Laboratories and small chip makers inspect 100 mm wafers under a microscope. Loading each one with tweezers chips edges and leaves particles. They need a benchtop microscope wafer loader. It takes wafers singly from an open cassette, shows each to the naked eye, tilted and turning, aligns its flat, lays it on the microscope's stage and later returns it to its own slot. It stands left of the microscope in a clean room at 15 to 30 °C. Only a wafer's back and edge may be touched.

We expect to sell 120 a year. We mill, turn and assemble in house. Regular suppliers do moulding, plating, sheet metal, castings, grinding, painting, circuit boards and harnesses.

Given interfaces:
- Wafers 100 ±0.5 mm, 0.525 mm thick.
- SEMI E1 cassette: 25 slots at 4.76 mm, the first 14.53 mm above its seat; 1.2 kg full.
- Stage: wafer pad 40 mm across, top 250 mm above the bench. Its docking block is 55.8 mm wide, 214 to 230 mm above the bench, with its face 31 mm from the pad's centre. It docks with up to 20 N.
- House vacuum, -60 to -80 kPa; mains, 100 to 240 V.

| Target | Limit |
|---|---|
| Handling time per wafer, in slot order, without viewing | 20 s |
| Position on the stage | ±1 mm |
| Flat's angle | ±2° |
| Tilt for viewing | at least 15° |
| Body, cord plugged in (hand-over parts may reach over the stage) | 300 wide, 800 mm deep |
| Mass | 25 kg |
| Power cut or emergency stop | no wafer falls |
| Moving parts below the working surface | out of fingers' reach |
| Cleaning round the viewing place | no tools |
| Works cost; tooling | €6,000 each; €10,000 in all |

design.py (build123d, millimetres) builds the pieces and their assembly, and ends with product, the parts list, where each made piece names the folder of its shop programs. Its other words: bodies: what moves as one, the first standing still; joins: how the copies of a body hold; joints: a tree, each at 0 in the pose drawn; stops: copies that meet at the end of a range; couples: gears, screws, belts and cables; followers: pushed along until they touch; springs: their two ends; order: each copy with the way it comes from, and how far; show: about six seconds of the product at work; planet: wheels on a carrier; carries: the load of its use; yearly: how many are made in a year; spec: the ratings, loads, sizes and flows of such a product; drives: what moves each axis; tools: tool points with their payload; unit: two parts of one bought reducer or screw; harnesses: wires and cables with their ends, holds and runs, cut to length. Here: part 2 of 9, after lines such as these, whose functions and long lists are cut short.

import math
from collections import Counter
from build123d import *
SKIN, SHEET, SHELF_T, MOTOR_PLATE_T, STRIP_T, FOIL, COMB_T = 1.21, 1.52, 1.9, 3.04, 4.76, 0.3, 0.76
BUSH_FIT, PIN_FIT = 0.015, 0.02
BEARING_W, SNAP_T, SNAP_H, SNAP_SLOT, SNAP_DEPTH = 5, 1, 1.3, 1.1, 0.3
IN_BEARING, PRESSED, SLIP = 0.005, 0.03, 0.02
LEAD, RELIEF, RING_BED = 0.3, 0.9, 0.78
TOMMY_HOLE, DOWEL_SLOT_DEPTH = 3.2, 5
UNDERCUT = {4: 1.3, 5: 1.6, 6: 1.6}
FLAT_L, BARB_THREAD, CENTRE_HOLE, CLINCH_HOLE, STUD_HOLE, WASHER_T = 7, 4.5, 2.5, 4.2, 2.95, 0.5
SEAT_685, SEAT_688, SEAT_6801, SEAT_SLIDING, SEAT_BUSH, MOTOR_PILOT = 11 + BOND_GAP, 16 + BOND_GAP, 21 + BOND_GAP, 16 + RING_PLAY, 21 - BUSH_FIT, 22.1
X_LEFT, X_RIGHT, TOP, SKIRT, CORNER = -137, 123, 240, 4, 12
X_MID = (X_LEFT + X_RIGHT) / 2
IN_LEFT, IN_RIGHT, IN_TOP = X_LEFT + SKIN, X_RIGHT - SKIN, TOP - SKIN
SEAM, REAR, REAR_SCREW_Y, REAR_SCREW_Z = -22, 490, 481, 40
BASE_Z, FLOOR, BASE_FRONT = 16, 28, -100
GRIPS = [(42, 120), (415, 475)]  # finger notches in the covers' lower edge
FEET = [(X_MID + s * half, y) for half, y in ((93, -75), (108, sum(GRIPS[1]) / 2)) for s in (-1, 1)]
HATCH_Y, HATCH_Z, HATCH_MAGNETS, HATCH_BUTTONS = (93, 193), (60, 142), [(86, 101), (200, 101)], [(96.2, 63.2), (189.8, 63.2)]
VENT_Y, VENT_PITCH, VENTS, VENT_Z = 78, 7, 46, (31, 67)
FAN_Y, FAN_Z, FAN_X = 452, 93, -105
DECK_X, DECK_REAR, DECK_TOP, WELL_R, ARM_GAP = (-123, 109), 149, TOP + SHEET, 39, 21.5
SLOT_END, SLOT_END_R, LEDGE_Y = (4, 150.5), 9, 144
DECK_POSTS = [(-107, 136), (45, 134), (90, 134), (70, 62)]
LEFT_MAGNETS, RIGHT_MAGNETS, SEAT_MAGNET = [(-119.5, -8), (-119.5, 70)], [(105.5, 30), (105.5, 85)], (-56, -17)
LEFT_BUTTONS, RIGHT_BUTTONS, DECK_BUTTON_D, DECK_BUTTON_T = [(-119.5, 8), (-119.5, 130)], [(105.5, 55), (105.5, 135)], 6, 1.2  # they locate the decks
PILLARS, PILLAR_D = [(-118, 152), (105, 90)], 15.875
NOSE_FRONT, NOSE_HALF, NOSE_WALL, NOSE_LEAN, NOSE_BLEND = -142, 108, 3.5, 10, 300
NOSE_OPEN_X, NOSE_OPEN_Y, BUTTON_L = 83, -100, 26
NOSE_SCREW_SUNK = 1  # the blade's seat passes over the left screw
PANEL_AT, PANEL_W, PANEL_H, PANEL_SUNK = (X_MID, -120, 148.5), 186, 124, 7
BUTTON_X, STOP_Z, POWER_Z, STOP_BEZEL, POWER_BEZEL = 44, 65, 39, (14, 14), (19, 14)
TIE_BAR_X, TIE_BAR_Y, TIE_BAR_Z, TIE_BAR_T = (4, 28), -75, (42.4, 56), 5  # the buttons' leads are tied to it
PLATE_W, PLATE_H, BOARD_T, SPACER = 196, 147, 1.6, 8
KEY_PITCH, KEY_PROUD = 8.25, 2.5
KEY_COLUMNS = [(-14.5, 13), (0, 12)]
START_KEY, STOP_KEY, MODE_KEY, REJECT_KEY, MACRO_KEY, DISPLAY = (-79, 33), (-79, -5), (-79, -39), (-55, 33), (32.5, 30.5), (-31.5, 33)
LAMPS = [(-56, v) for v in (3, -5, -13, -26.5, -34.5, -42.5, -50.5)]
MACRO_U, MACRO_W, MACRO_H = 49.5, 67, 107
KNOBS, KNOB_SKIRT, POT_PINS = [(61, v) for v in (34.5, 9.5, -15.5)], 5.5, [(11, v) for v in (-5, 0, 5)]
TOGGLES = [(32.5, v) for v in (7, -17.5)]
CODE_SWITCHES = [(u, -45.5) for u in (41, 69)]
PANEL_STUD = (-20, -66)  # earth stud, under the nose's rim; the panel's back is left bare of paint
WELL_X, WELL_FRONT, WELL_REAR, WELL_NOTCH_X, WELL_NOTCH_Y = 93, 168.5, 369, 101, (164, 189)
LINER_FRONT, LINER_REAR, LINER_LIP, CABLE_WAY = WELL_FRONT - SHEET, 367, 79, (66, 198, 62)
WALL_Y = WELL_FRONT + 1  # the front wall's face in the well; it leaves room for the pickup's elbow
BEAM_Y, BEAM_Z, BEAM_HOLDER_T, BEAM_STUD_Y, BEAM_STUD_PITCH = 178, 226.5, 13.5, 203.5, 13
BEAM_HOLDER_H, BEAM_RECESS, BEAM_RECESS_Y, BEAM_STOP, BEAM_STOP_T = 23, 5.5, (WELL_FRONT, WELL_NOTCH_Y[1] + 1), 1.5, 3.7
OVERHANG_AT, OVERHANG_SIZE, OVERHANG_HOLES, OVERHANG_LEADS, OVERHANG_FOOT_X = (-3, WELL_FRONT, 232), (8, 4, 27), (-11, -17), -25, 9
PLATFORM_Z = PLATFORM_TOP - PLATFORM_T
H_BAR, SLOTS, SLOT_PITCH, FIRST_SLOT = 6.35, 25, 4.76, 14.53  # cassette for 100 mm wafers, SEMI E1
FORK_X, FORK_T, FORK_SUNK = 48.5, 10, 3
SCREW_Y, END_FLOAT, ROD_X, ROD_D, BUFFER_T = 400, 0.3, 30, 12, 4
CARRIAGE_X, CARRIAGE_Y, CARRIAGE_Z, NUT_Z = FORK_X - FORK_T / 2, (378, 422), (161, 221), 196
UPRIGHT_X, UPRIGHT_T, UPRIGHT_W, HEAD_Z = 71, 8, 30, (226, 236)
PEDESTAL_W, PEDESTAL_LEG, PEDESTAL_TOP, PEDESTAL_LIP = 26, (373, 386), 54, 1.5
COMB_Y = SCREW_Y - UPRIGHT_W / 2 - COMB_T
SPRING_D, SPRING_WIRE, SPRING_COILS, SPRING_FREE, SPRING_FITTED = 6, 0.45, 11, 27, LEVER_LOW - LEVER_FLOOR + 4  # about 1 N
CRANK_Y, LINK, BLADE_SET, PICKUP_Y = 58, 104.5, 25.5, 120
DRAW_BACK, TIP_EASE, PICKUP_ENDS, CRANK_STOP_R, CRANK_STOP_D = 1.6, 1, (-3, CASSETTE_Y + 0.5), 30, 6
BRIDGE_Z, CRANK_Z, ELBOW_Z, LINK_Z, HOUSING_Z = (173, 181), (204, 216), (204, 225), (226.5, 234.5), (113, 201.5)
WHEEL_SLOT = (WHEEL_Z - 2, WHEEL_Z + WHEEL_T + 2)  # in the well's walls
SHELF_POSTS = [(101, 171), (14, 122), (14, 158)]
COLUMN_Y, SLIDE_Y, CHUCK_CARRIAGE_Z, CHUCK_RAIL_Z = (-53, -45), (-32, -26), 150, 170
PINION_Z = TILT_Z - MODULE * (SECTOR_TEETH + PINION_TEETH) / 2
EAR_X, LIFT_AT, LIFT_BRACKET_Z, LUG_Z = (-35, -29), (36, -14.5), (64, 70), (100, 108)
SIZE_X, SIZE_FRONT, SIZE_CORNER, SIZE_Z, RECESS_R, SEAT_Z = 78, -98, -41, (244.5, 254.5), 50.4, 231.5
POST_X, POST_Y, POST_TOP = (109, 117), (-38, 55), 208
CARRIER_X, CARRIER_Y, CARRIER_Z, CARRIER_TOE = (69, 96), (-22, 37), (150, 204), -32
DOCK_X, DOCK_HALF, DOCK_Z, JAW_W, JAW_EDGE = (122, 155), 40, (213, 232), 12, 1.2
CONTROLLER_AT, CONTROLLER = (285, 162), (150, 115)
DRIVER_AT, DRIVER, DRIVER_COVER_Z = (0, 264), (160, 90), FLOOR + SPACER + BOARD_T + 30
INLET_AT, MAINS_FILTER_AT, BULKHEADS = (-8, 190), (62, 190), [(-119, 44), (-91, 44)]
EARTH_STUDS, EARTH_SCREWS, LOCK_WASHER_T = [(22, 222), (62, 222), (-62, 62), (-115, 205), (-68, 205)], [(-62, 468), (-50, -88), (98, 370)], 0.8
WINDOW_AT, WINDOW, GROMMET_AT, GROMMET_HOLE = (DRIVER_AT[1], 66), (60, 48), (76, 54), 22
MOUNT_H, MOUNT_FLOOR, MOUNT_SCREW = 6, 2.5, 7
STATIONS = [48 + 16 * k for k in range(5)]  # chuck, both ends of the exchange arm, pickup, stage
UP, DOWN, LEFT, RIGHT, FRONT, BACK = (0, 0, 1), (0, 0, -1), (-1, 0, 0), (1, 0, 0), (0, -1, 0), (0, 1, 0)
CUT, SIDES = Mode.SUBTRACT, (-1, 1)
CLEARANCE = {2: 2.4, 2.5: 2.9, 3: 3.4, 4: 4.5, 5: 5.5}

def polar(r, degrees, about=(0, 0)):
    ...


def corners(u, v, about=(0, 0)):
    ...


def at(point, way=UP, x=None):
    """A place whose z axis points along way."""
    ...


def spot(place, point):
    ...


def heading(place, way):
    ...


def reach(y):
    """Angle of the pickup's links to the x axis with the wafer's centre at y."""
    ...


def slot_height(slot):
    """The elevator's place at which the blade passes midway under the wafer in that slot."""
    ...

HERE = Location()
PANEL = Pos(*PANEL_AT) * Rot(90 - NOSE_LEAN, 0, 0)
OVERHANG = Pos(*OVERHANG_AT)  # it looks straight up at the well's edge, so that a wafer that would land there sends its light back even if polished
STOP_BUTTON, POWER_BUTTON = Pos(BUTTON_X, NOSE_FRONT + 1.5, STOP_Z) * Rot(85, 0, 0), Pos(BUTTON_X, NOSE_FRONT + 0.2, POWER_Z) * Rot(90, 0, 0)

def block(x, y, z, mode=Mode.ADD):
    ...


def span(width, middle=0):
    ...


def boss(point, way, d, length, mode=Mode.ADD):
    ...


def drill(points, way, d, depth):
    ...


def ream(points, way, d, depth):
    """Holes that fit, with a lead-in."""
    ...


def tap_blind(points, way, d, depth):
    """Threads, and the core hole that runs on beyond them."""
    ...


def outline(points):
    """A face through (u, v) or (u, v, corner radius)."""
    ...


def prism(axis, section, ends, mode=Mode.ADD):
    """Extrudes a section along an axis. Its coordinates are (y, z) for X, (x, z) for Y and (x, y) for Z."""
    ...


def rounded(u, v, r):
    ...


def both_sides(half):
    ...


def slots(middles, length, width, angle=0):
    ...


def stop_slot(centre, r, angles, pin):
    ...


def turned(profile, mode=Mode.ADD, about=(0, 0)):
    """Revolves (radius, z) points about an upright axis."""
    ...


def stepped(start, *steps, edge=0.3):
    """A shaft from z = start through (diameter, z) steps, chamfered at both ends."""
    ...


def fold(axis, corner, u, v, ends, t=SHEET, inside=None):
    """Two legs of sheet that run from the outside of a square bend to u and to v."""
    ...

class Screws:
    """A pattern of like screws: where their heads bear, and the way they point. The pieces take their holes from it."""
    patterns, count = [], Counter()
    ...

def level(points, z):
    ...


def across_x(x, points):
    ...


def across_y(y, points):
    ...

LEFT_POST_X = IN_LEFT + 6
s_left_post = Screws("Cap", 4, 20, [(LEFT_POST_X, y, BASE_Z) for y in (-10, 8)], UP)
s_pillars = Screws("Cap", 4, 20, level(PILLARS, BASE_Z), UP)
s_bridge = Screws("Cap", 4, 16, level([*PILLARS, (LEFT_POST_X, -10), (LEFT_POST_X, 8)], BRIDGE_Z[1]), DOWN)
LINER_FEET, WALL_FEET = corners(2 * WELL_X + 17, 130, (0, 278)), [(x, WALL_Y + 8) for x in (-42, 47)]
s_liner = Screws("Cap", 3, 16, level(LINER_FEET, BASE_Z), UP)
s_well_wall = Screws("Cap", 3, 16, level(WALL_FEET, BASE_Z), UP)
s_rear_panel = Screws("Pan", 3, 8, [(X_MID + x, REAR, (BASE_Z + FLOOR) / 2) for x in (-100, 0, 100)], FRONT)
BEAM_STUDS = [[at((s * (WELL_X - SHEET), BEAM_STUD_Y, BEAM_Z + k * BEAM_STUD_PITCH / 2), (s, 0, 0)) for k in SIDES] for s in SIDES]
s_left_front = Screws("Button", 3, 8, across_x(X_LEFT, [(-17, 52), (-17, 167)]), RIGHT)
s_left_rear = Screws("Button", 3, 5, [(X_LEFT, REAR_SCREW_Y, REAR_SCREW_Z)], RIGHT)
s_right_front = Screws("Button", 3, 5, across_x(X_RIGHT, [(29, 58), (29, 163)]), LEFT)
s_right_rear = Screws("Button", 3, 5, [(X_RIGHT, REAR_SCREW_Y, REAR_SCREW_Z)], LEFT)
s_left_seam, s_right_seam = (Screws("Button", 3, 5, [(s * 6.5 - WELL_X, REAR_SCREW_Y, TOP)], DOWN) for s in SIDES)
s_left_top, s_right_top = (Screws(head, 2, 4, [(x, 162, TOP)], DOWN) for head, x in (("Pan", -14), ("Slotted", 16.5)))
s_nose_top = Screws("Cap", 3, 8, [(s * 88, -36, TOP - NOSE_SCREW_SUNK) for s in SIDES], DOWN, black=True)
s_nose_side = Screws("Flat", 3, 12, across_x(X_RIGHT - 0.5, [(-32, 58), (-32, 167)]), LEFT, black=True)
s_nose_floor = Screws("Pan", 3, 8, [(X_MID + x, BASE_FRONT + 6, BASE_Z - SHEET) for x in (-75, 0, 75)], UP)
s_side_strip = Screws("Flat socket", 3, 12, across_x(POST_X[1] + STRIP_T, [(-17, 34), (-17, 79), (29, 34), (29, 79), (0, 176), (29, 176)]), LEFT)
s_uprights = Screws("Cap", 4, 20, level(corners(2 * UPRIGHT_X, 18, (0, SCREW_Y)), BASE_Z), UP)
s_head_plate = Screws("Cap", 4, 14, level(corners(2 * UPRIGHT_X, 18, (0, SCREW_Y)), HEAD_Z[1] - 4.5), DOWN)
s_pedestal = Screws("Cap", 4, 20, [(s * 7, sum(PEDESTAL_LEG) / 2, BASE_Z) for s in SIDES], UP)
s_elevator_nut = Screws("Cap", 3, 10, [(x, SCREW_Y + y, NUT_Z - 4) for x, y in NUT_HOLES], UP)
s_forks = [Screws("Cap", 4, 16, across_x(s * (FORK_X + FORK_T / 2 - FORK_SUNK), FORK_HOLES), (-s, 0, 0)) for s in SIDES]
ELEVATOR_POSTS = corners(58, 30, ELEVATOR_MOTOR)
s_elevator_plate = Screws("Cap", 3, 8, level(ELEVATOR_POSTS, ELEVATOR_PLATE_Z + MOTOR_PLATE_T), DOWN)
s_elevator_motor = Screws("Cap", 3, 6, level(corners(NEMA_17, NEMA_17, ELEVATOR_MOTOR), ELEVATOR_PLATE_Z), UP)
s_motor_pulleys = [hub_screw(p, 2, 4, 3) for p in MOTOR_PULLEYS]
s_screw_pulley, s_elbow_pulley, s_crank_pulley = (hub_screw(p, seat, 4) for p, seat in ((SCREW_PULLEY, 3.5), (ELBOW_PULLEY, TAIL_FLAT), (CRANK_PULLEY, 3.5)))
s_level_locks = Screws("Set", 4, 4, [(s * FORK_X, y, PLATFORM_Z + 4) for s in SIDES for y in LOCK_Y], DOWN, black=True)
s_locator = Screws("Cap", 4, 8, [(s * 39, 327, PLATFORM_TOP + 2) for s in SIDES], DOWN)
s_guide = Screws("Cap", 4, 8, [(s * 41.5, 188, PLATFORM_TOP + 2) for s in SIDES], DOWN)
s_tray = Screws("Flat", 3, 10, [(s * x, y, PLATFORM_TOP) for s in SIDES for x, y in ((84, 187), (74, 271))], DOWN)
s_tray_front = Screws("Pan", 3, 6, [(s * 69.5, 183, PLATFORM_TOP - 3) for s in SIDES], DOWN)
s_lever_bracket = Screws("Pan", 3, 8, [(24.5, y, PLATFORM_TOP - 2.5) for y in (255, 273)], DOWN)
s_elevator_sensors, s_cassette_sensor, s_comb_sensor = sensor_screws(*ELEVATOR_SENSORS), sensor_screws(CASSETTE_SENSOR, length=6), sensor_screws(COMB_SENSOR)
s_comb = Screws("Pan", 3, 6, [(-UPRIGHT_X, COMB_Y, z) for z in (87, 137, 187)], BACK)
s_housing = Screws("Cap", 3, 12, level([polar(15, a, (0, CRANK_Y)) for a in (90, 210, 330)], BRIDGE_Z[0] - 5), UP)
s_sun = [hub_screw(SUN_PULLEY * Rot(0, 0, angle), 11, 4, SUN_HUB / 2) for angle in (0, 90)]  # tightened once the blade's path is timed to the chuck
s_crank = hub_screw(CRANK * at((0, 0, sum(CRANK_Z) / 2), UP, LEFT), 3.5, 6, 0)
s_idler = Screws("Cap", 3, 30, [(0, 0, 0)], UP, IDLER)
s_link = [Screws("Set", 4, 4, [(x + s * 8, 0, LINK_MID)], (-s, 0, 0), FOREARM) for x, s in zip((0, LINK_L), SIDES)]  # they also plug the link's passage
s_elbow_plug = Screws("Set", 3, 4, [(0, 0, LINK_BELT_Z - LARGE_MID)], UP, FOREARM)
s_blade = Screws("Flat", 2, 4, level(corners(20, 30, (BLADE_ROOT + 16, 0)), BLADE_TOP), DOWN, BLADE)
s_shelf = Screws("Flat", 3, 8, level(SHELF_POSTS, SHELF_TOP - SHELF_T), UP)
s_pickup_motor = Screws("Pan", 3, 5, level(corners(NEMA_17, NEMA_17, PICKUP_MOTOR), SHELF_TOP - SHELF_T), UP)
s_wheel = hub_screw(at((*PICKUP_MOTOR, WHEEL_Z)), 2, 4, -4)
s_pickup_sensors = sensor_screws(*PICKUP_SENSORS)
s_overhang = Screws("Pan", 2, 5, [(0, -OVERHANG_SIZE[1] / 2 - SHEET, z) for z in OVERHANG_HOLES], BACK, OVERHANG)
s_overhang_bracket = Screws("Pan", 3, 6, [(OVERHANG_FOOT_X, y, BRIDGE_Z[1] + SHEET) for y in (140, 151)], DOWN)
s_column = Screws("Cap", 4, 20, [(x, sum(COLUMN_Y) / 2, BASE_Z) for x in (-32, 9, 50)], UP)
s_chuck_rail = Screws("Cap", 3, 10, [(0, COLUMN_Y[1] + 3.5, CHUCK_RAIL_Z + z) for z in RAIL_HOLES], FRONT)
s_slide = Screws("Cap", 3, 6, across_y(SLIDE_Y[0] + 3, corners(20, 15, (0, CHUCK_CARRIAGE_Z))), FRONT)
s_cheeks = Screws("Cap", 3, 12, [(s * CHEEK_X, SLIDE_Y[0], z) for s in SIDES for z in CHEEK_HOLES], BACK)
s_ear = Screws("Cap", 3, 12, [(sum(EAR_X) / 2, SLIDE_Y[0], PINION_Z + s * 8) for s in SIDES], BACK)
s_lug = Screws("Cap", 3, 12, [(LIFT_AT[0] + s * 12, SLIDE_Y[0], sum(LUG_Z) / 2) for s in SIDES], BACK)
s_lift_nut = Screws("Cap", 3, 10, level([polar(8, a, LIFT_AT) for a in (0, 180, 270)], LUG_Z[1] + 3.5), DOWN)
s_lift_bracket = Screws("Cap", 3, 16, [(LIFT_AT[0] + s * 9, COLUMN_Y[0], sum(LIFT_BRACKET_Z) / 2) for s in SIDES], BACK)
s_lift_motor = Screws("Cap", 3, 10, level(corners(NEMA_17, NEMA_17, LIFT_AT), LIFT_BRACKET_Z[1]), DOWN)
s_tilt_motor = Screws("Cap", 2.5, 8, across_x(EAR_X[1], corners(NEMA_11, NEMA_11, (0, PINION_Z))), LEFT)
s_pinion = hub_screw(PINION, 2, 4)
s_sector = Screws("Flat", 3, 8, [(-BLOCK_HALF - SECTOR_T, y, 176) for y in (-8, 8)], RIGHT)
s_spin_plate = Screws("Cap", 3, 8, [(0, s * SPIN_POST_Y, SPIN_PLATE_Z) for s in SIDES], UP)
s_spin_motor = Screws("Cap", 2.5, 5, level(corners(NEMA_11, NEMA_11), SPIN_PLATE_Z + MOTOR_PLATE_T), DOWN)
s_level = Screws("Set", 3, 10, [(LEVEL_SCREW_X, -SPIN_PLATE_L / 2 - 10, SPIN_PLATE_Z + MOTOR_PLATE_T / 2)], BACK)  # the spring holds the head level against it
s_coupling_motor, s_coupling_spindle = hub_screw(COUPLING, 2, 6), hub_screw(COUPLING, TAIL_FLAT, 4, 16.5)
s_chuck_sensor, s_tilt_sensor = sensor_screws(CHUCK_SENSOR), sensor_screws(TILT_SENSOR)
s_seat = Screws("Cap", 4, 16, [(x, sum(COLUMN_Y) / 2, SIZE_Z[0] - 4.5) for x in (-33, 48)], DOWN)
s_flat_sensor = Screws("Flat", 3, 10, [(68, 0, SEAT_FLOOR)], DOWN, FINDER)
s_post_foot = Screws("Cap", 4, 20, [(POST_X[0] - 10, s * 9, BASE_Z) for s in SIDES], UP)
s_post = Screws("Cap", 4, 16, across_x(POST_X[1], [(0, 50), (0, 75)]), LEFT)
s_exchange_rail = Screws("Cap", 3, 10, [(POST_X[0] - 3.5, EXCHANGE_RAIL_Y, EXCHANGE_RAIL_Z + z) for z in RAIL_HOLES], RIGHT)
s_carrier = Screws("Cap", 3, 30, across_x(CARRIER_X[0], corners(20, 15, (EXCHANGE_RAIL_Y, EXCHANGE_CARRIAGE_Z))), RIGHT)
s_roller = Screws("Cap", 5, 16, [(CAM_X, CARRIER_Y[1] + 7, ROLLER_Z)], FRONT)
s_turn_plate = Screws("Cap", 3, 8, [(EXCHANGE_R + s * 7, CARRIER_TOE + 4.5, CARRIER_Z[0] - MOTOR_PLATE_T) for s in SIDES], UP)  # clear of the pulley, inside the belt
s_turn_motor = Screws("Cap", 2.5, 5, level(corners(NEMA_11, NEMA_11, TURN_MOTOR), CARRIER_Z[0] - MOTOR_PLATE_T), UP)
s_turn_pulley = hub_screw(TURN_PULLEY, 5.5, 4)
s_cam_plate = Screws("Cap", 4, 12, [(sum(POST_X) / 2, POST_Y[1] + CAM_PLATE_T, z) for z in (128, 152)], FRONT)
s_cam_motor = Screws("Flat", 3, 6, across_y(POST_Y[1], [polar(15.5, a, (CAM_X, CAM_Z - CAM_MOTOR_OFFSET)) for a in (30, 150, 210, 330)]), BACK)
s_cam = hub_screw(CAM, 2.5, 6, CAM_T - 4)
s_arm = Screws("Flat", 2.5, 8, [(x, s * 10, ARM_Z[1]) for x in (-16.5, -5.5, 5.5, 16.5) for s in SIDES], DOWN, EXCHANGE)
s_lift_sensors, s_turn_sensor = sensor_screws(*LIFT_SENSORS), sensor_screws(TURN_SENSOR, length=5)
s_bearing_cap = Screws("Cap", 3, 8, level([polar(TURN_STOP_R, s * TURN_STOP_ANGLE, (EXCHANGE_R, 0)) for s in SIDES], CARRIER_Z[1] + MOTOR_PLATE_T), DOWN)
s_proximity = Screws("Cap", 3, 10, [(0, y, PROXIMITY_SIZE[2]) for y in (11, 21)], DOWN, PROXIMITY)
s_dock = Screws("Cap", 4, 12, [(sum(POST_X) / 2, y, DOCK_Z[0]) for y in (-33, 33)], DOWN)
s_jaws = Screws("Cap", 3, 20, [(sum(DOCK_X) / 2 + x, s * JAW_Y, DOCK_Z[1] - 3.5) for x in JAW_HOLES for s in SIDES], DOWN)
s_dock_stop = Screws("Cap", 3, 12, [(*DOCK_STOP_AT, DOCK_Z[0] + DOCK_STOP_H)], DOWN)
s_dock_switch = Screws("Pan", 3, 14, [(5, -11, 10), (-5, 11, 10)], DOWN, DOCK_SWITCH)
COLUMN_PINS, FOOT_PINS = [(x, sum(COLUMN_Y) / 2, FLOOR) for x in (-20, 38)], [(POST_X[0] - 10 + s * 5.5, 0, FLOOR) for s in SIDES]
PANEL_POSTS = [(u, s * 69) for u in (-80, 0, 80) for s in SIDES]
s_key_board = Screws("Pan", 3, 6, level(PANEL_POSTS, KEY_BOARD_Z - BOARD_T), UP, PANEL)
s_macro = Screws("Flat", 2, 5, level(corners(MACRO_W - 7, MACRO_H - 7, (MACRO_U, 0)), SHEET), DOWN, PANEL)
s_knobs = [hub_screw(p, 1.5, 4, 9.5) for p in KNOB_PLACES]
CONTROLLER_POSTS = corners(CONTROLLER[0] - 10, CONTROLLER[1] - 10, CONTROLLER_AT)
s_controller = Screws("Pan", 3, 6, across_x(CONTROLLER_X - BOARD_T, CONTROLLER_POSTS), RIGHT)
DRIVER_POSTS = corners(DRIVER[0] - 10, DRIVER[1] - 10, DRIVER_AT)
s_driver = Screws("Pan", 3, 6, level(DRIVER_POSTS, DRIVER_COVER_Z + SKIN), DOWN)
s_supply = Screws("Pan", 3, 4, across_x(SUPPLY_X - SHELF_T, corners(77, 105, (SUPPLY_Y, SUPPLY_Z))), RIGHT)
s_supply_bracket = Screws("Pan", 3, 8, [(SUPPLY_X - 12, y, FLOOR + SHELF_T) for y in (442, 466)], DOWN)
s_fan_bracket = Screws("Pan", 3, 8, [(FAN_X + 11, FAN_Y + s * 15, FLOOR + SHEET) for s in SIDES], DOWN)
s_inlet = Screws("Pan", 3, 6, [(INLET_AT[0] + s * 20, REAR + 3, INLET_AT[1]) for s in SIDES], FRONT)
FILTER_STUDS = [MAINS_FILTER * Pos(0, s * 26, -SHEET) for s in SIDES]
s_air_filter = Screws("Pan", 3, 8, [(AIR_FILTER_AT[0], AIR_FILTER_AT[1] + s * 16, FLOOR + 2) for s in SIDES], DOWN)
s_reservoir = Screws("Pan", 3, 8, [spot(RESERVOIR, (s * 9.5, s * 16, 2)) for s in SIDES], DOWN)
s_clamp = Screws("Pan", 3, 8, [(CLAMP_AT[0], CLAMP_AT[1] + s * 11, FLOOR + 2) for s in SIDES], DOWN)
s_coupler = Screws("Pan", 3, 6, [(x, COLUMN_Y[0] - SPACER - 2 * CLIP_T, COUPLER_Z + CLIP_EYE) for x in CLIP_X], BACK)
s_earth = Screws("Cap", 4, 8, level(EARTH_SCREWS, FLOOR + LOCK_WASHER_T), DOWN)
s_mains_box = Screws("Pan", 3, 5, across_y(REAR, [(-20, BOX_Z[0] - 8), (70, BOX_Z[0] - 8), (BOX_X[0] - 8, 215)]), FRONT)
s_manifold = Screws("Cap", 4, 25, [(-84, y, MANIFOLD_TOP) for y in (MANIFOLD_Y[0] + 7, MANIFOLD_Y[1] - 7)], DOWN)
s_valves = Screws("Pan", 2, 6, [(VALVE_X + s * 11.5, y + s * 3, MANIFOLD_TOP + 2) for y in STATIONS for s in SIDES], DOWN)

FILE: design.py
# ---------------------------------------------------------------- cable tie mounts

class Mounts(Screws):
    """The screws of the tie mounts on one face of a piece. Each mount has a name, the point under its saddle, the way to its screw and the bundle's diameter."""
    frames, ties = [], {}

    def __init__(self, normal, length=8, **mounts):
        frames = [at(point, normal, along) for point, along, _ in mounts.values()]
        super().__init__("Flat", 3, length, [spot(frame, (MOUNT_SCREW, 0, MOUNT_FLOOR)) for frame in frames], -Vector(normal))
        self.mounts = [f"Tie mount-{len(Mounts.frames) + k + 1}" for k in range(len(frames))]
        Mounts.frames += frames
        for (name, (_, along, d)), frame, mount in zip(mounts.items(), frames, self.mounts):
            Mounts.ties[name] = {"tie": mount, "at": spot(frame, (0, 0, MOUNT_H + d / 2)), "along": along}


RIGHT_WAY, LEFT_WAY, HEAD_MID = 114, -120, sum(HEAD_Z) / 2
m_base = Mounts(UP, mains1=((RIGHT_WAY, 312, FLOOR), FRONT, 6.4), mains2=((RIGHT_WAY, 216, FLOOR), FRONT, 6.4), mains3=((RIGHT_WAY, 120, FLOOR), FRONT, 6.4), mains4=((83.5, 25, FLOOR), FRONT, 6.4),
                mains5=((83.5, -30, FLOOR), FRONT, 6.4), stop1=((76, 85, FLOOR), FRONT, 4), stop2=((70, -30, FLOOR), FRONT, 4),
                loom2=((-20, -66, FLOOR), LEFT, 5), loom3=((-75, -45, FLOOR), LEFT, 6.5), loom4=((LEFT_WAY, 35, FLOOR), BACK, 6.5), loom5=((LEFT_WAY, 110, FLOOR), BACK, 6.5),
                chuck_foot=((-45, -12, FLOOR), LEFT, 4), chuck_hose=((-45, 18, FLOOR), LEFT, 3.2),
                stage1=((-72, 158, FLOOR), LEFT, 3.2), stage4=((-91, 395, FLOOR), BACK, 3.2), tube=((LEFT_WAY, 225, FLOOR), BACK, 6))
m_well = Mounts(UP, loom6=((-60, 198, FLOOR), RIGHT, 5))
m_bridge = Mounts(DOWN, bridge_left=((-104, 130, BRIDGE_Z[0]), FRONT, 2.5), bridge_right=((104, 148, BRIDGE_Z[0]), FRONT, 3), bridge_rear=((-34, 154, BRIDGE_Z[0]), LEFT, 2.5))
m_liner_right = Mounts(RIGHT, 4, beam1=((WELL_X, 230, 222), BACK, 1.9), beam2=((WELL_X, 345, 222), BACK, 1.9), riser=((WELL_X, 354, 110), UP, 6.4), hatch=((WELL_X, 206, 97), BACK, 3),
                       low1=((WELL_X, 335, 170), FRONT, 4), low2=((WELL_X, 301, 110), DOWN, 4), low3=((WELL_X, 218, 45), FRONT, 4))
m_liner_left = Mounts(LEFT, 4, stage2=((-WELL_X, 216, 41), BACK, 3.2), stage3=((-WELL_X, 300, 41), BACK, 3.2))
m_head_front = Mounts(FRONT, logic1=((62, SCREW_Y - UPRIGHT_W / 2, HEAD_MID), LEFT, 3.5), logic2=((-62, SCREW_Y - UPRIGHT_W / 2, HEAD_MID), RIGHT, 3.5))
m_head_back = Mounts(BACK, ends1=((50, SCREW_Y + UPRIGHT_W / 2, HEAD_MID), LEFT, 3), ends2=((-62, SCREW_Y + UPRIGHT_W / 2, HEAD_MID), RIGHT, 3))
m_right_upright = Mounts(RIGHT, upright_low=((UPRIGHT_X + UPRIGHT_T / 2, SCREW_Y, 52), FRONT, 2.5), upright_high=((UPRIGHT_X + UPRIGHT_T / 2, SCREW_Y, 180), UP, 1.7))
m_fan_bracket = Mounts(RIGHT, 4, loop_foot=((FAN_X + SHEET, CARRIAGE_Y[1] + 7, FAN_Z + 35), UP, 3))
m_fork_under = Mounts(DOWN, fork1=((-FORK_X, 284, 214), FRONT, 1.7), fork2=((-FORK_X, 380, 172), FRONT, 1.7))
m_fork_back = Mounts(BACK, fork3=((-FORK_X, CARRIAGE_Y[1], 189), UP, 3))
m_column = Mounts(FRONT, column=((12, COLUMN_Y[0], 135), DOWN, 2.5), loom1=((45, COLUMN_Y[0], 52), LEFT, 4.5))
m_slide = Mounts(BACK, slide=((2, SLIDE_Y[1], 105), UP, 1.7))
m_ear = Mounts(DOWN, 6, ear=((sum(EAR_X) / 2 - MOUNT_SCREW, 6.5, PINION_Z - 16), RIGHT, 4))
m_carrier = Mounts(LEFT, carrier=((CARRIER_X[0], -14, 175), DOWN, 3))
m_post = Mounts(LEFT, post1=((POST_X[0], -33.5, 181), UP, 2.7), post2=((POST_X[0], -33.5, 135), DOWN, 2.7))


# ---------------------------------------------------------------- sockets of the boards

class Socket:
    """A connector: its place on the board, and the nets of the units that hang on it, in the order of its pins."""

    def __init__(self, board, ref, series, at, angle, **units):
        self.board, self.ref, self.series, self.at, self.angle, self.units = board, ref, series, at, angle, units
        self.nets = [net for nets in units.values() for net in nets]

    def pin(self, net):
        return f"{self.ref}.{self.nets.index(net) + 1}"


def coils(*motors):
    return {motor: [f"{motor.upper()}_{end}" for end in ("A1", "A2", "B1", "B2")] for motor in motors}


def sensors(supply, *units):
    return {unit: [supply, unit.upper(), "GND"] for unit in units}


STEPPERS = {"spin": 0.67, "turn": 0.67, "elevator": 0.4, "lift": 0.67, "tilt": 0.67, "pickup": 1.3}  # amps a phase
DRIVE_BUS = ["GND", *(f"{motor.upper()}_{line}" for motor in STEPPERS for line in ("STEP", "DIR")), "GND", "DISABLE", "RESTART", "CAM_UP", "CAM_DOWN", "DRIVES_ON", "GND"]
PANEL_BUS = ["+5V", "POT1", "POT2", "POT3", "LOAD", "LATCH", "SCK", "MOSI", "MISO", "GND"]
VALVES, GAUGES = ([f"{unit}{k + 1}" for k in range(len(STATIONS))] for unit in ("valve", "vacuum"))

j_logic = Socket("Controller board", "J1", "JST VH", (-66, 36), 90, supply=["+24V_IN", "GND"])
j_drives = Socket("Controller board", "J2", "IDC", (CONTROLLER_AT[0] - DRIVER_AT[1], -49), 90, bus=DRIVE_BUS)
j_panel = Socket("Controller board", "J3", "IDC", (66, -7), 0, bus=PANEL_BUS)
j_loom = Socket("Controller board", "J4", "JST PHD", (51.5, -40), 0, **sensors("+5V", "chuck_low", "chuck_level", "arm_low", "arm_high", "arm_home"), **sensors("+24V", "arm_turned", "flat"),
                dock=["DOCK", "GND"], spare=["-"])
j_vacuum = Socket("Controller board", "J5", "JST PHD", (69, -33.5), 90, **sensors("+24V", *GAUGES), spare=["-"], **{valve: ["+24V", valve.upper()] for valve in VALVES})
j_pickup = Socket("Controller board", "J6", "JST PH", (68, 28), 90, **sensors("+5V", "at_chuck", "at_cassette", "overhang"), emitter=["BEAM_LED", "BEAM_PULSE"])
j_ends = Socket("Controller board", "J7", "JST PH", (-42, 52), 0, **sensors("+5V", "top", "bottom"), receiver=["BEAM", "GND"])
j_platform = Socket("Controller board", "J8", "JST PH", (-68, -32), 90, **sensors("+5V", "cassette", "comb"))
j_fan = Socket("Controller board", "J9", "JST XH", (-68, -12), 90, fan=["+24V", "FAN"])
j_power = Socket("Driver board", "J1", "JST VH", (72, 14), 90, supply=["+24V_RUN", "GND"])
j_steps = Socket("Driver board", "J2", "IDC", (-70, 0), 0, bus=DRIVE_BUS)
j_front_motors = Socket("Driver board", "J3", "JST PHD", (-30, -39), 0, **coils("lift", "spin", "turn", "tilt"))
j_right_motors = Socket("Driver board", "J4", "JST XH", (73, -20), 90, cam=["CAM_A", "CAM_B"], **coils("pickup"))
j_elevator = Socket("Driver board", "J5", "JST XH", (60, 38), 0, **coils("elevator"))
j_keys = Socket("Key board", "J1", "IDC", (-67, 11), 0, bus=PANEL_BUS)


# ---------------------------------------------------------------- frame

def make_base():
    with BuildPart() as base:
        rear = REAR - SHEET
        prism("Z", [(IN_LEFT, rear), (IN_LEFT, SEAM + 1), (-132, SEAM + 1, 7), (-119, -40, 7), (-119, BASE_FRONT, 10), (105, BASE_FRONT, 10), (105, -30, 7), (IN_RIGHT, -3), (IN_RIGHT, rear)], (BASE_Z, FLOOR))
        for screws in (s_left_post, s_pillars, s_uprights, s_pedestal, s_column, s_post_foot, s_liner, s_well_wall):
            screws.clear(FLOOR - BASE_Z)
        for screws in (s_supply_bracket, s_fan_bracket, s_air_filter, s_reservoir, s_clamp, s_earth, s_manifold, s_nose_floor, m_base, m_well):
            screws.tap(through=40)
        s_rear_panel.tap()
        drill(level(FEET, FLOOR), DOWN, 8, 12)
        drill(level(ELEVATOR_POSTS + DRIVER_POSTS, FLOOR), DOWN, 3, 12)
        ream(COLUMN_PINS + FOOT_PINS, DOWN, 3 - PIN_FIT, 12)
        ream([(s * ROD_X, SCREW_Y, FLOOR) for s in SIDES], DOWN, ROD_D - PRESSED, 8)
    return base.part


def make_left_post():
    with BuildPart() as post:
        block(span(12, LEFT_POST_X), (SEAM + 1, 15), (FLOOR, BRIDGE_Z[0]))
        s_left_post.tap()
        s_bridge.tap()
        s_left_front.tap(through=14)
    return post.part


def make_pillar():
    height = BRIDGE_Z[0] - FLOOR
    with BuildPart() as pillar:
        stepped(0, (PILLAR_D, height))
        tap_blind([(0, 0, 0)], UP, 4, 10)
        tap_blind([(0, 0, height)], DOWN, 4, 10)
    return pillar.part


def make_bridge():
    """The plate across the frame that carries the pickup."""
    with BuildPart() as bridge:
        prism("Z", [(-135, -18), (-116, -18), (-116, 32, 10), (-30, 32), (-20, 44, 6), (45, 44), (55, 54, 6), (100, 54), (114, 68), (114, 178), (94.5, 178), (94.5, 163, 5), (-135, 163)], BRIDGE_Z)
        prism("Z", stop_slot((0, CRANK_Y), CRANK_STOP_R, [180 - reach(y) for y in PICKUP_ENDS], CRANK_STOP_D), BRIDGE_Z, CUT)
        prism("Z", slots([(-15, 163)], 26, 7, 90), BRIDGE_Z, CUT)  # for the overhang sensor's leads
        prism("Z", rounded((-96, -45), (75, 145), 8), BRIDGE_Z, CUT)  # way for hoses
        drill([(0, CRANK_Y, BRIDGE_Z[1])], DOWN, 22, 8)
        drill(level(DECK_POSTS + SHELF_POSTS, BRIDGE_Z[1]), DOWN, 4, 8)
        s_bridge.clear(8)
        s_housing.tap(through=14)
        s_pickup_sensors.tap(through=12)
        s_overhang_bracket.tap(through=12)
        m_bridge.tap(through=12)
    return bridge.part


def make_deck_post():
    height = TOP - BRIDGE_Z[1]
    with BuildPart() as post:
        stepped(-7, (4, -UNDERCUT[4]), (3, 0), (12.7, height))
        drill([(0, 0, height)], DOWN, 10.1, 3)  # magnet
        drill([(-7, 0, 12)], RIGHT, TOMMY_HOLE, 14)
    return post.part


def make_well_liner():
    with BuildPart() as liner:
        block(span(2 * WELL_X - 10), (LINER_REAR - SHEET, LINER_REAR), (FLOOR + 0.3, FLOOR + 4))
        for s in SIDES:
            fold("Z", (s * WELL_X, LINER_REAR), 0, LINER_FRONT, (FLOOR + 2 * SHEET, IN_TOP))
            fold("Y", (s * (WELL_X - SHEET), FLOOR), s * (WELL_X + 14), FLOOR + 10, (203, 353))
            prism("Y", rounded(span(27, s * 46), (33, PLATFORM_Z + 0.5), 1), (LINER_REAR - 2, LINER_REAR), CUT)  # the forks run here
        block(span(2 * LINER_LIP + 4), (LINER_REAR - SHEET, LINER_REAR), (IN_TOP - 4, TOP), CUT)
        fold("X", (LINER_REAR - SHEET, IN_TOP), WELL_REAR + 6, IN_TOP - 5, span(2 * LINER_LIP))  # lip under the cover's edge
        for window in (span(WINDOW[0], WINDOW_AT[0]), span(36, 328)):
            prism("X", rounded(window, span(WINDOW[1], WINDOW_AT[1]), 6), span(2 * WELL_X), CUT)  # cables and air
        ahead = LINER_FRONT - 10
        block((-WELL_X, 0), (ahead, CABLE_WAY[1]), (0, TOP), CUT)
        prism("X", rounded((ahead, CABLE_WAY[1]), (0, CABLE_WAY[2]), 3), (0, WELL_X), CUT)
        prism("X", rounded((ahead, BEAM_RECESS_Y[1]), (BEAM_Z - BEAM_HOLDER_H / 2, TOP), 1), (0, WELL_X), CUT)
        prism("X", rounded((ahead, 193), WHEEL_SLOT, 3), (0, WELL_X), CUT)
        drill(across_y(LINER_REAR, [GROMMET_AT]), FRONT, GROMMET_HOLE, SHEET)
        drill(level(LINER_FEET, FLOOR), UP, CLINCH_HOLE, SHEET)
        for studs, way in zip(BEAM_STUDS, (LEFT, RIGHT)):
            drill([place.position for place in studs], way, STUD_HOLE, SHEET)
        for screws in (m_liner_left, m_liner_right):
            screws.tap(through=5)
        drill(across_x(-WELL_X, CONTROLLER_POSTS), RIGHT, CLINCH_HOLE, SHEET)
    return liner.part


def make_liner_strip():
    """Spot-welded to the liner's left side, which the brake can't fold at its full length."""
    with BuildPart() as strip:
        prism("X", rounded((LINER_FRONT, CABLE_WAY[1] + 12), (CABLE_WAY[2], BEAM_Z - BEAM_HOLDER_H / 2 - 0.5), 2), (-WELL_X - SHEET, -WELL_X))
    return strip.part

def make_well_wall():
    """With the liner it closes the well all round: no cover edge overhangs the platform, and no finger gets in from the hatch."""
    with BuildPart() as wall:
        fold("X", (WALL_Y, IN_TOP), 156, CABLE_WAY[2], span(2 * (WELL_X - SHEET - 0.3)))
        fold("X", (WALL_Y - SHEET, FLOOR), WALL_Y + 14, CABLE_WAY[2], span(2 * CABLE_WAY[0]))
        prism("Y", rounded((-4, WELL_X + 5), WHEEL_SLOT, 3), (WALL_Y - SHEET, WALL_Y), CUT)
        block(span(OVERHANG_SIZE[0] + 2, OVERHANG_AT[0]), (WALL_Y - 5, WALL_Y), (OVERHANG_AT[2] - OVERHANG_SIZE[2] - 1.5, TOP), CUT)  # window of the overhang sensor
        drill([(*SLOT_END, TOP)], DOWN, 2 * SLOT_END_R + 2, 4)
        drill(level(WALL_FEET, FLOOR), UP, CLINCH_HOLE, SHEET)
        for screws in (s_left_top, s_right_top):
            screws.bore(CLINCH_HOLE, 0, 4, HERE)
    return wall.part


def make_beam_holder():
    """Fills a front corner of the well, and holds one end of the beam that finds a wafer creeping out of its slot in the well.
    Its stop narrows the beam, so that a wafer seen edge on shades nearly half of it, and is long enough to keep out light from above."""
    with BuildPart() as holder:
        block((0, BEAM_HOLDER_T), (WELL_NOTCH_Y[0], BEAM_STUD_Y + 5), span(BEAM_HOLDER_H))
        block((0, BEAM_RECESS), BEAM_RECESS_Y, span(BEAM_HOLDER_H), CUT)
        drill([(0, BEAM_STUD_Y, s * BEAM_STUD_PITCH / 2) for s in SIDES], RIGHT, CLEARANCE[3], BEAM_HOLDER_T)
        drill([(0, BEAM_Y, 0)], RIGHT, BEAM_STOP, BEAM_HOLDER_T)
        drill([(BEAM_RECESS + BEAM_STOP_T, BEAM_Y, 0)], RIGHT, 3.2, BEAM_HOLDER_T)
    return holder.part


def make_overhang_bracket():
    """Its leg stands beside the sensor, and leaves the leads free."""
    x, face, top = spot(OVERHANG, (0, -OVERHANG_SIZE[1] / 2, OVERHANG_HOLES[0] + 3.5))
    with BuildPart() as bracket:
        fold("X", (face, BRIDGE_Z[1]), s_overhang_bracket.points[0].Y - 5, top, span(12, OVERHANG_FOOT_X))
        prism("Y", rounded((x - OVERHANG_SIZE[0] / 2, OVERHANG_FOOT_X), (top - 13, top), 2), (face - SHEET, face))
        s_overhang.clear(SHEET, frame=OVERHANG)
        s_overhang_bracket.clear(SHEET)
    return bracket.part


def make_rear_panel():
    with BuildPart() as panel:
        edge = 2 * SHEET
        prism("Y", [(IN_LEFT + edge, BASE_Z), (IN_RIGHT - edge, BASE_Z), (IN_RIGHT - edge, IN_TOP - edge, 7), (IN_LEFT + edge, IN_TOP - edge, 7)], (REAR - SHEET, REAR))
        for x in (IN_LEFT, IN_RIGHT):
            fold("Z", (x, REAR), X_MID, REAR - 15, (FLOOR + 2, 224))
        fold("X", (REAR, IN_TOP), REAR - 15, 200, span(226, X_MID))
        prism("Y", rounded(span(27.5, INLET_AT[0]), span(32, INLET_AT[1]), 2), (REAR - SHEET, REAR), CUT)  # IEC 60320 C14 inlet
        drill(across_y(REAR, BULKHEADS), FRONT, 12.3, SHEET)
        drill(across_y(REAR, EARTH_STUDS), FRONT, 4, SHEET)
        s_rear_panel.clear(SHEET)
        s_mains_box.clear(SHEET)
        drill([place.position for place in FILTER_STUDS], FRONT, STUD_HOLE, SHEET)
        for screws in (s_left_rear, s_right_rear, s_left_seam, s_right_seam, s_inlet):
            screws.bore(CLINCH_HOLE, 0, 6, HERE)
    return panel.part


# ---------------------------------------------------------------- covers

def cover_cuts(side):
    for grip in GRIPS:
        prism("X", rounded(grip, (0, BASE_Z), 3), side, CUT)
    prism("Z", slots([polar(15, 225, SLOT_END)], 30 + 2 * SLOT_END_R, 2 * SLOT_END_R, 45), (IN_TOP, TOP), CUT)  # end of the pickup's slot


def make_left_cover():
    side, edge = (X_LEFT, IN_LEFT), -115
    with BuildPart() as cover:
        fold("Y", (X_LEFT, TOP), edge, SKIRT, (SEAM + 0.5, REAR), SKIN, CORNER - SKIN)
        prism("Z", [(edge, LEDGE_Y), (1.5, LEDGE_Y), (1.5, 166.5), (-52, 166.5), (-52, 164), (-74, 164), (-74, 160, 2), (-84, 160, 2), (-84, 164), (-WELL_NOTCH_X, WELL_NOTCH_Y[0], 2),
                    (-WELL_NOTCH_X, WELL_NOTCH_Y[1], 2), (-WELL_X, WELL_NOTCH_Y[1] + 2), (-WELL_X, REAR), (edge, REAR)], (IN_TOP, TOP))
        cover_cuts(side)
        prism("X", slots([(VENT_Y + k * VENT_PITCH, sum(VENT_Z) / 2) for k in range(VENTS)], VENT_Z[1] - VENT_Z[0], 2, 90), side, CUT)
        prism("X", slots([(FAN_Y + (k - 3.5) * VENT_PITCH, FAN_Z) for k in range(8)], 46, 4, 90), side, CUT)
        drill(level(LEFT_MAGNETS, TOP), DOWN, 6.1, SKIN)
        drill(level(LEFT_BUTTONS, TOP), DOWN, DECK_BUTTON_D + 0.3, SKIN)
        for screws in (s_left_front, s_left_rear, s_left_top, s_left_seam):
            screws.clear(SKIN)
    return cover.part


def make_right_cover():
    side, edge = (IN_RIGHT, X_RIGHT), 103
    with BuildPart() as cover:
        fold("Y", (X_RIGHT, TOP), edge, SKIRT, (ARM_GAP, REAR), SKIN, CORNER - SKIN)
        prism("Z", [(edge, ARM_GAP), (99, ARM_GAP), (99, LEDGE_Y), (2, LEDGE_Y), (2, WELL_FRONT), (55, WELL_FRONT), (57, 165.5), (WELL_NOTCH_X, 165.5, 2), (WELL_NOTCH_X, WELL_NOTCH_Y[1], 2), (WELL_X, WELL_NOTCH_Y[1] + 2),
                    (WELL_X, WELL_REAR), (0.4 - WELL_X, WELL_REAR), (0.4 - WELL_X, REAR), (edge, REAR)], (IN_TOP, TOP))
        cover_cuts(side)
        bend_centre = (X_RIGHT - CORNER, TOP - CORNER)
        prism("Y", [bend_centre, polar(2 * CORNER, 24, bend_centre), (X_RIGHT + CORNER, 176), (bend_centre[0], 176)], (0, DOCK_HALF + 1), CUT)  # notch for the dock
        prism("X", rounded(HATCH_Y, HATCH_Z, 0.6), side, CUT)
        drill(level(RIGHT_MAGNETS, TOP), DOWN, 6.1, SKIN)
        drill(across_x(X_RIGHT, HATCH_MAGNETS), LEFT, 6.1, SKIN)
        drill(level(RIGHT_BUTTONS, TOP), DOWN, DECK_BUTTON_D + 0.3, SKIN)
        s_side_strip.bore(9, -2, 0, HERE)
        for screws in (s_right_front, s_right_rear, s_right_top, s_right_seam):
            screws.clear(SKIN)
    return cover.part


def make_hatch_lid():
    """Lies on the cover's magnets, and its two buttons stand on the hatch's lower edge. A screwdriver in its slot pulls it off."""
    side = (X_RIGHT, X_RIGHT + SKIN)
    with BuildPart() as lid:
        prism("X", rounded((HATCH_Y[0] - 12, HATCH_Y[1] + 12), (HATCH_Z[0] - 6, HATCH_Z[1] + 6), 3), side)
        block(side, span(12, sum(HATCH_Y) / 2), (HATCH_Z[1] - 6, HATCH_Z[1] - 3), CUT)
    return lid.part


def make_side_strip():
    with BuildPart() as strip:
        block((POST_X[1], POST_X[1] + STRIP_T), (SEAM + 0.5, 42), (FLOOR, POST_TOP))
        s_side_strip.clear(STRIP_T)
        s_post.bore(9, -6, 0, HERE)
        s_right_front.tap(through=7)
    return strip.part


def nose_body(inset, rear):
    """The nose's outside, or with an inset the room in it."""
    half, depth = X_RIGHT - X_MID, SEAM - NOSE_FRONT
    radius = (depth ** 2 + (half - NOSE_HALF) ** 2) / (2 * (half - NOSE_HALF))
    flank = lambda s, y: (X_MID + s * (half - radius + math.sqrt((radius - inset) ** 2 - (y - SEAM) ** 2)), y)
    _, face_y, face_z = spot(PANEL, (0, 0, PANEL_SUNK - inset))
    lean, top, front = math.tan(math.radians(NOSE_LEAN)), TOP - inset, NOSE_FRONT + inset
    stations = (rear, SEAM - depth / 2, NOSE_FRONT - 5)
    with BuildPart() as body:
        with BuildSketch():
            with BuildLine():
                for s in SIDES:
                    ThreePointArc(*[flank(s, y) for y in stations])
                for y in stations[::2]:
                    Line(flank(-1, y), flank(1, y))
            make_face()
        extrude(amount=TOP + 1, dir=UP)
        prism("X", [(rear, SKIRT), (front, SKIRT), (front, face_z + (front - face_y) / lean, NOSE_BLEND - inset), (face_y + (top - face_z) * lean, top), (rear, top)], span(400), Mode.INTERSECT)
        fillet([e for e in body.edges() if e.center().Y < rear - 1 and e.center().Z > SKIRT + 1], CORNER - inset)
    return body.part


def make_nose():
    outside, room = nose_body(0, SEAM), nose_body(NOSE_WALL, SEAM + 1)
    frame = extrude(PANEL * outline(rounded(span(PLATE_W + 2), span(PLATE_H + 2), 4)), amount=PANEL_SUNK - 2)
    recess = loft([PANEL * outline(rounded(span(PANEL_W), span(PANEL_H), 4)), PANEL * Pos(0, 0, PANEL_SUNK + 1) * outline(rounded(span(PANEL_W + 4), span(PANEL_H + 4), 6))])
    with BuildPart() as nose:
        add(outside)
        add(recess, mode=CUT)
        on_panel = [(e, Plane(PANEL).to_local_coords(e.center())) for e in nose.edges()]
        fillet([e for e, p in on_panel if abs(p.X) < PLATE_W / 2 - 2 and abs(p.Y) < PANEL_H / 2 + 3 and p.Z > PANEL_SUNK - 1], 3)
        add(room - frame, mode=CUT)
        prism("Z", rounded(span(2 * NOSE_OPEN_X), (NOSE_OPEN_Y, 0), 2), (SEAT_Z - 1, TOP), CUT)
        block((POST_X[0], X_RIGHT), (-DOCK_HALF - 1, 0), (POST_TOP - 1, DOCK_Z[1] + 0.5), CUT)
        for p in s_nose_side.points:
            block((POST_X[1], X_RIGHT - 2), (p.Y - 6, SEAM), span(12, p.Z))  # pads that bear on the post
        (tip, root), (front, rear) = TIE_BAR_X, span(TIE_BAR_T, TIE_BAR_Y)
        prism("Z", [(root, NOSE_FRONT + 2), (root, rear, 3), (tip, rear, 1), (tip, front, 1), (root - TIE_BAR_T, front, 2), (root - TIE_BAR_T - 2, NOSE_FRONT + 2)], TIE_BAR_Z)
        s_nose_side.clear(7, sunk=1)
        s_nose_top.clear(NOSE_WALL - NOSE_SCREW_SUNK, sunk=NOSE_SCREW_SUNK)
        drill([spot(PANEL, (u, v, 0)) for u, v in PANEL_POSTS], heading(PANEL, UP), 4.1, 5)  # threaded inserts, set in epoxy
        for place, (w, h) in ((STOP_BUTTON, STOP_BEZEL), (POWER_BUTTON, POWER_BEZEL)):
            boss(spot(place, (0, 0, -2)), heading(place, DOWN), 22, 3)  # flat seats for the button and its nut
            extrude(place * outline(rounded(span(w + 0.6), span(h + 0.6), 0.6)), amount=2, mode=CUT)
            drill([place.position], heading(place, DOWN), 12.2, 6)
    return nose.part


def make_nose_floor():
    """Shuts the gap between base and nose, in front and along both flanks, against fingers."""
    edge, tip = BASE_FRONT + 12, SEAM - 1
    with BuildPart() as floor:
        half = [(106, edge, 3), (106, tip, 2), (125, tip, 2), (123.5, (edge + tip) / 2), (118.5, edge), (104, NOSE_FRONT + NOSE_WALL + 1.5, 10)]
        prism("Z", Pos(X_MID, 0) * outline(both_sides(half)), (BASE_Z - SHEET, BASE_Z))
        s_nose_floor.clear(SHEET)
    return floor.part


def make_left_deck():
    with BuildPart() as deck:
        prism("Z", [(DECK_X[0], SEAM + 0.5), (-112, SEAM + 0.5), (-112, 10, 40), (-88, 46), (-52, 107, 150), (-12, DECK_REAR), (DECK_X[0], DECK_REAR)], (TOP, DECK_TOP))
    return deck.part


def make_right_deck():
    with BuildPart() as deck:
        prism("Z", [(-81, SEAM + 0.5), (0, SEAM + 0.5), (0, ARM_GAP), (DECK_X[1], ARM_GAP), (DECK_X[1], DECK_REAR), (16, DECK_REAR), (-81, 18, 45)], (TOP, DECK_TOP))
        drill([(0, 0, TOP)], UP, 2 * WELL_R, SHEET)
    return deck.part


def make_deck_button():
    """Bonded to a deck or the hatch's lid while that lies in place; it drops into a hole of the cover."""
    r = DECK_BUTTON_D / 2
    with BuildPart() as button:
        turned([(0, 0), (r - LEAD, 0), (r, LEAD), (r, DECK_BUTTON_T), (0, DECK_BUTTON_T)])
    return button.part


# ---------------------------------------------------------------- control panel

def key_hole(centre, w, h, ends):
    block(span(w + 0.6, centre[0]), span(h + 0.6, centre[1]), ends, CUT)


def make_panel():
    ends = (-SHEET, 0)
    with BuildPart() as panel:
        prism("Z", rounded(span(PLATE_W), span(PLATE_H), 4), ends)
        for centre, w, h in ((START_KEY, 13, 19), (STOP_KEY, 13, 19), (MODE_KEY, 11, 11), (REJECT_KEY, 11, 11), (DISPLAY, 14, 10), *(((u, 0), 8, n * KEY_PITCH) for u, n in KEY_COLUMNS)):
            key_hole(centre, w, h, ends)
        prism("Z", rounded(span(50, MACRO_U), span(100), 3), ends, CUT)
        drill(level(LAMPS, 0), DOWN, 3.2, SHEET)
        drill(level(PANEL_POSTS, 0), DOWN, 3.4, SHEET)
        drill([(*PANEL_STUD, 0)], DOWN, 4, SHEET)
        s_macro.clear(4)
    return panel.part


def make_macro_panel():
    with BuildPart() as panel:
        prism("Z", rounded(span(MACRO_W, MACRO_U), span(MACRO_H), 3), (0, SHEET))
        key_hole(MACRO_KEY, 8, 8, (0, SHEET))
        for centre in TOGGLES:
            key_hole(centre, 6.5, 9, (0, SHEET))
        drill(level(KNOBS, 0), UP, 7.3, SHEET)
        drill(level(CODE_SWITCHES, 0), UP, 4.2, SHEET)
        s_macro.clear(SHEET)
    return panel.part


def make_knob():
    with BuildPart() as knob:
        turned([(3, 12.8), (3, 6), (4, 6), (4, 2.5), (8, 2.5), (8, KNOB_SKIRT), (6.5, KNOB_SKIRT + 1.5, 3), (6.5, 14, 1), (0, 14), (0, 12.8)])
        drill([(0, 0, 9.5)], RIGHT, 3, 8)
    return knob.part


def board(size, holes):
    with BuildPart() as card:
        prism("Z", rounded(span(size[0]), span(size[1]), 2), (0, BOARD_T))
        drill(level(holes, 0), UP, 3.2, BOARD_T)
    return card.part


def make_key_board():
    return board((190, PLATE_H), PANEL_POSTS)


def make_controller_board():
    return board(CONTROLLER, corners(CONTROLLER[0] - 10, CONTROLLER[1] - 10))


def make_driver_board():
    return board(DRIVER, corners(DRIVER[0] - 10, DRIVER[1] - 10))


def make_driver_cover():
    """Keeps wafer chips and drips off the board on the well's floor."""
    with BuildPart() as cover:
        prism("Z", rounded(span(DRIVER[0] + 8, DRIVER_AT[0]), span(DRIVER[1] + 4, DRIVER_AT[1]), 3), (DRIVER_COVER_Z, DRIVER_COVER_Z + SKIN))
        s_driver.clear(SKIN)
    return cover.part


# ---------------------------------------------------------------- cassette elevator

def make_elevator_upright():
    """The right one carries the end sensors, the left one the comb."""
    with BuildPart() as upright:
        block(span(UPRIGHT_T, UPRIGHT_X), span(UPRIGHT_W, SCREW_Y), (FLOOR, HEAD_Z[0]))
        s_uprights.tap()
        s_head_plate.tap()
        for screws in (s_elevator_sensors, m_right_upright):
            screws.tap(through=12)
        s_comb.tap(frame=Pos(2 * UPRIGHT_X, 0))
    return upright.part


def make_slot_comb():
    """One notch for each slot of the cassette: the sensor on the left fork counts them, and so finds lost steps."""
    edge, notches = -FORK_X - FORK_T / 2 - 5, [NUT_Z + slot_height(k + 1) for k in range(SLOTS)]
    ends = (COMB_Y, COMB_Y + COMB_T)
    with BuildPart() as comb:
        prism("Y", rounded((-UPRIGHT_X - 6, edge), (notches[-1] - 6, notches[0] + 6), 1), ends)
        prism("Y", slots([(edge, z) for z in notches], 16, 1.6), ends, CUT)
        s_comb.clear(COMB_T)
    return comb.part


def make_elevator_head():
    with BuildPart() as head:
        block(span(2 * UPRIGHT_X + 12), span(UPRIGHT_W, SCREW_Y), HEAD_Z)
        ream([(s * ROD_X, SCREW_Y, HEAD_Z[0]) for s in SIDES], UP, ROD_D, 6.5)
        ream([(0, SCREW_Y, HEAD_Z[0])], UP, SEAT_SLIDING, BEARING_W + END_FLOAT)
        drill([(0, SCREW_Y, HEAD_Z[0])], UP, 13, 10)
        s_head_plate.clear(6, sunk=4.5)
        m_head_front.tap()
        m_head_back.tap()
    return head.part


def make_screw_pedestal():
    """Carries the lead screw above its pulley, so that the belt slips out under the screw's end."""
    arm = (PEDESTAL_TOP - BEARING_W - PEDESTAL_LIP, PEDESTAL_TOP)
    with BuildPart() as pedestal:
        block(span(PEDESTAL_W), PEDESTAL_LEG, (FLOOR, PEDESTAL_TOP))
        block(span(PEDESTAL_W), (PEDESTAL_LEG[0], SCREW_Y + PEDESTAL_W / 2), arm)
        ream([(0, SCREW_Y, PEDESTAL_TOP)], DOWN, SEAT_SLIDING, BEARING_W)
        drill([(0, SCREW_Y, arm[0])], UP, 13, PEDESTAL_LIP)
        s_pedestal.tap()
    return pedestal.part


def make_guide_rod():
    with BuildPart() as rod:
        stepped(0, (ROD_D - 0.01, HEAD_Z[0] - FLOOR + 14), edge=0.8)
    return rod.part


def make_buffer_ring():
    return make_ring(ROD_D + 0.4, 20, BUFFER_T)


def make_lever_spring():
    return make_ring(SPRING_D - 2 * SPRING_WIRE, SPRING_D, SPRING_FITTED)
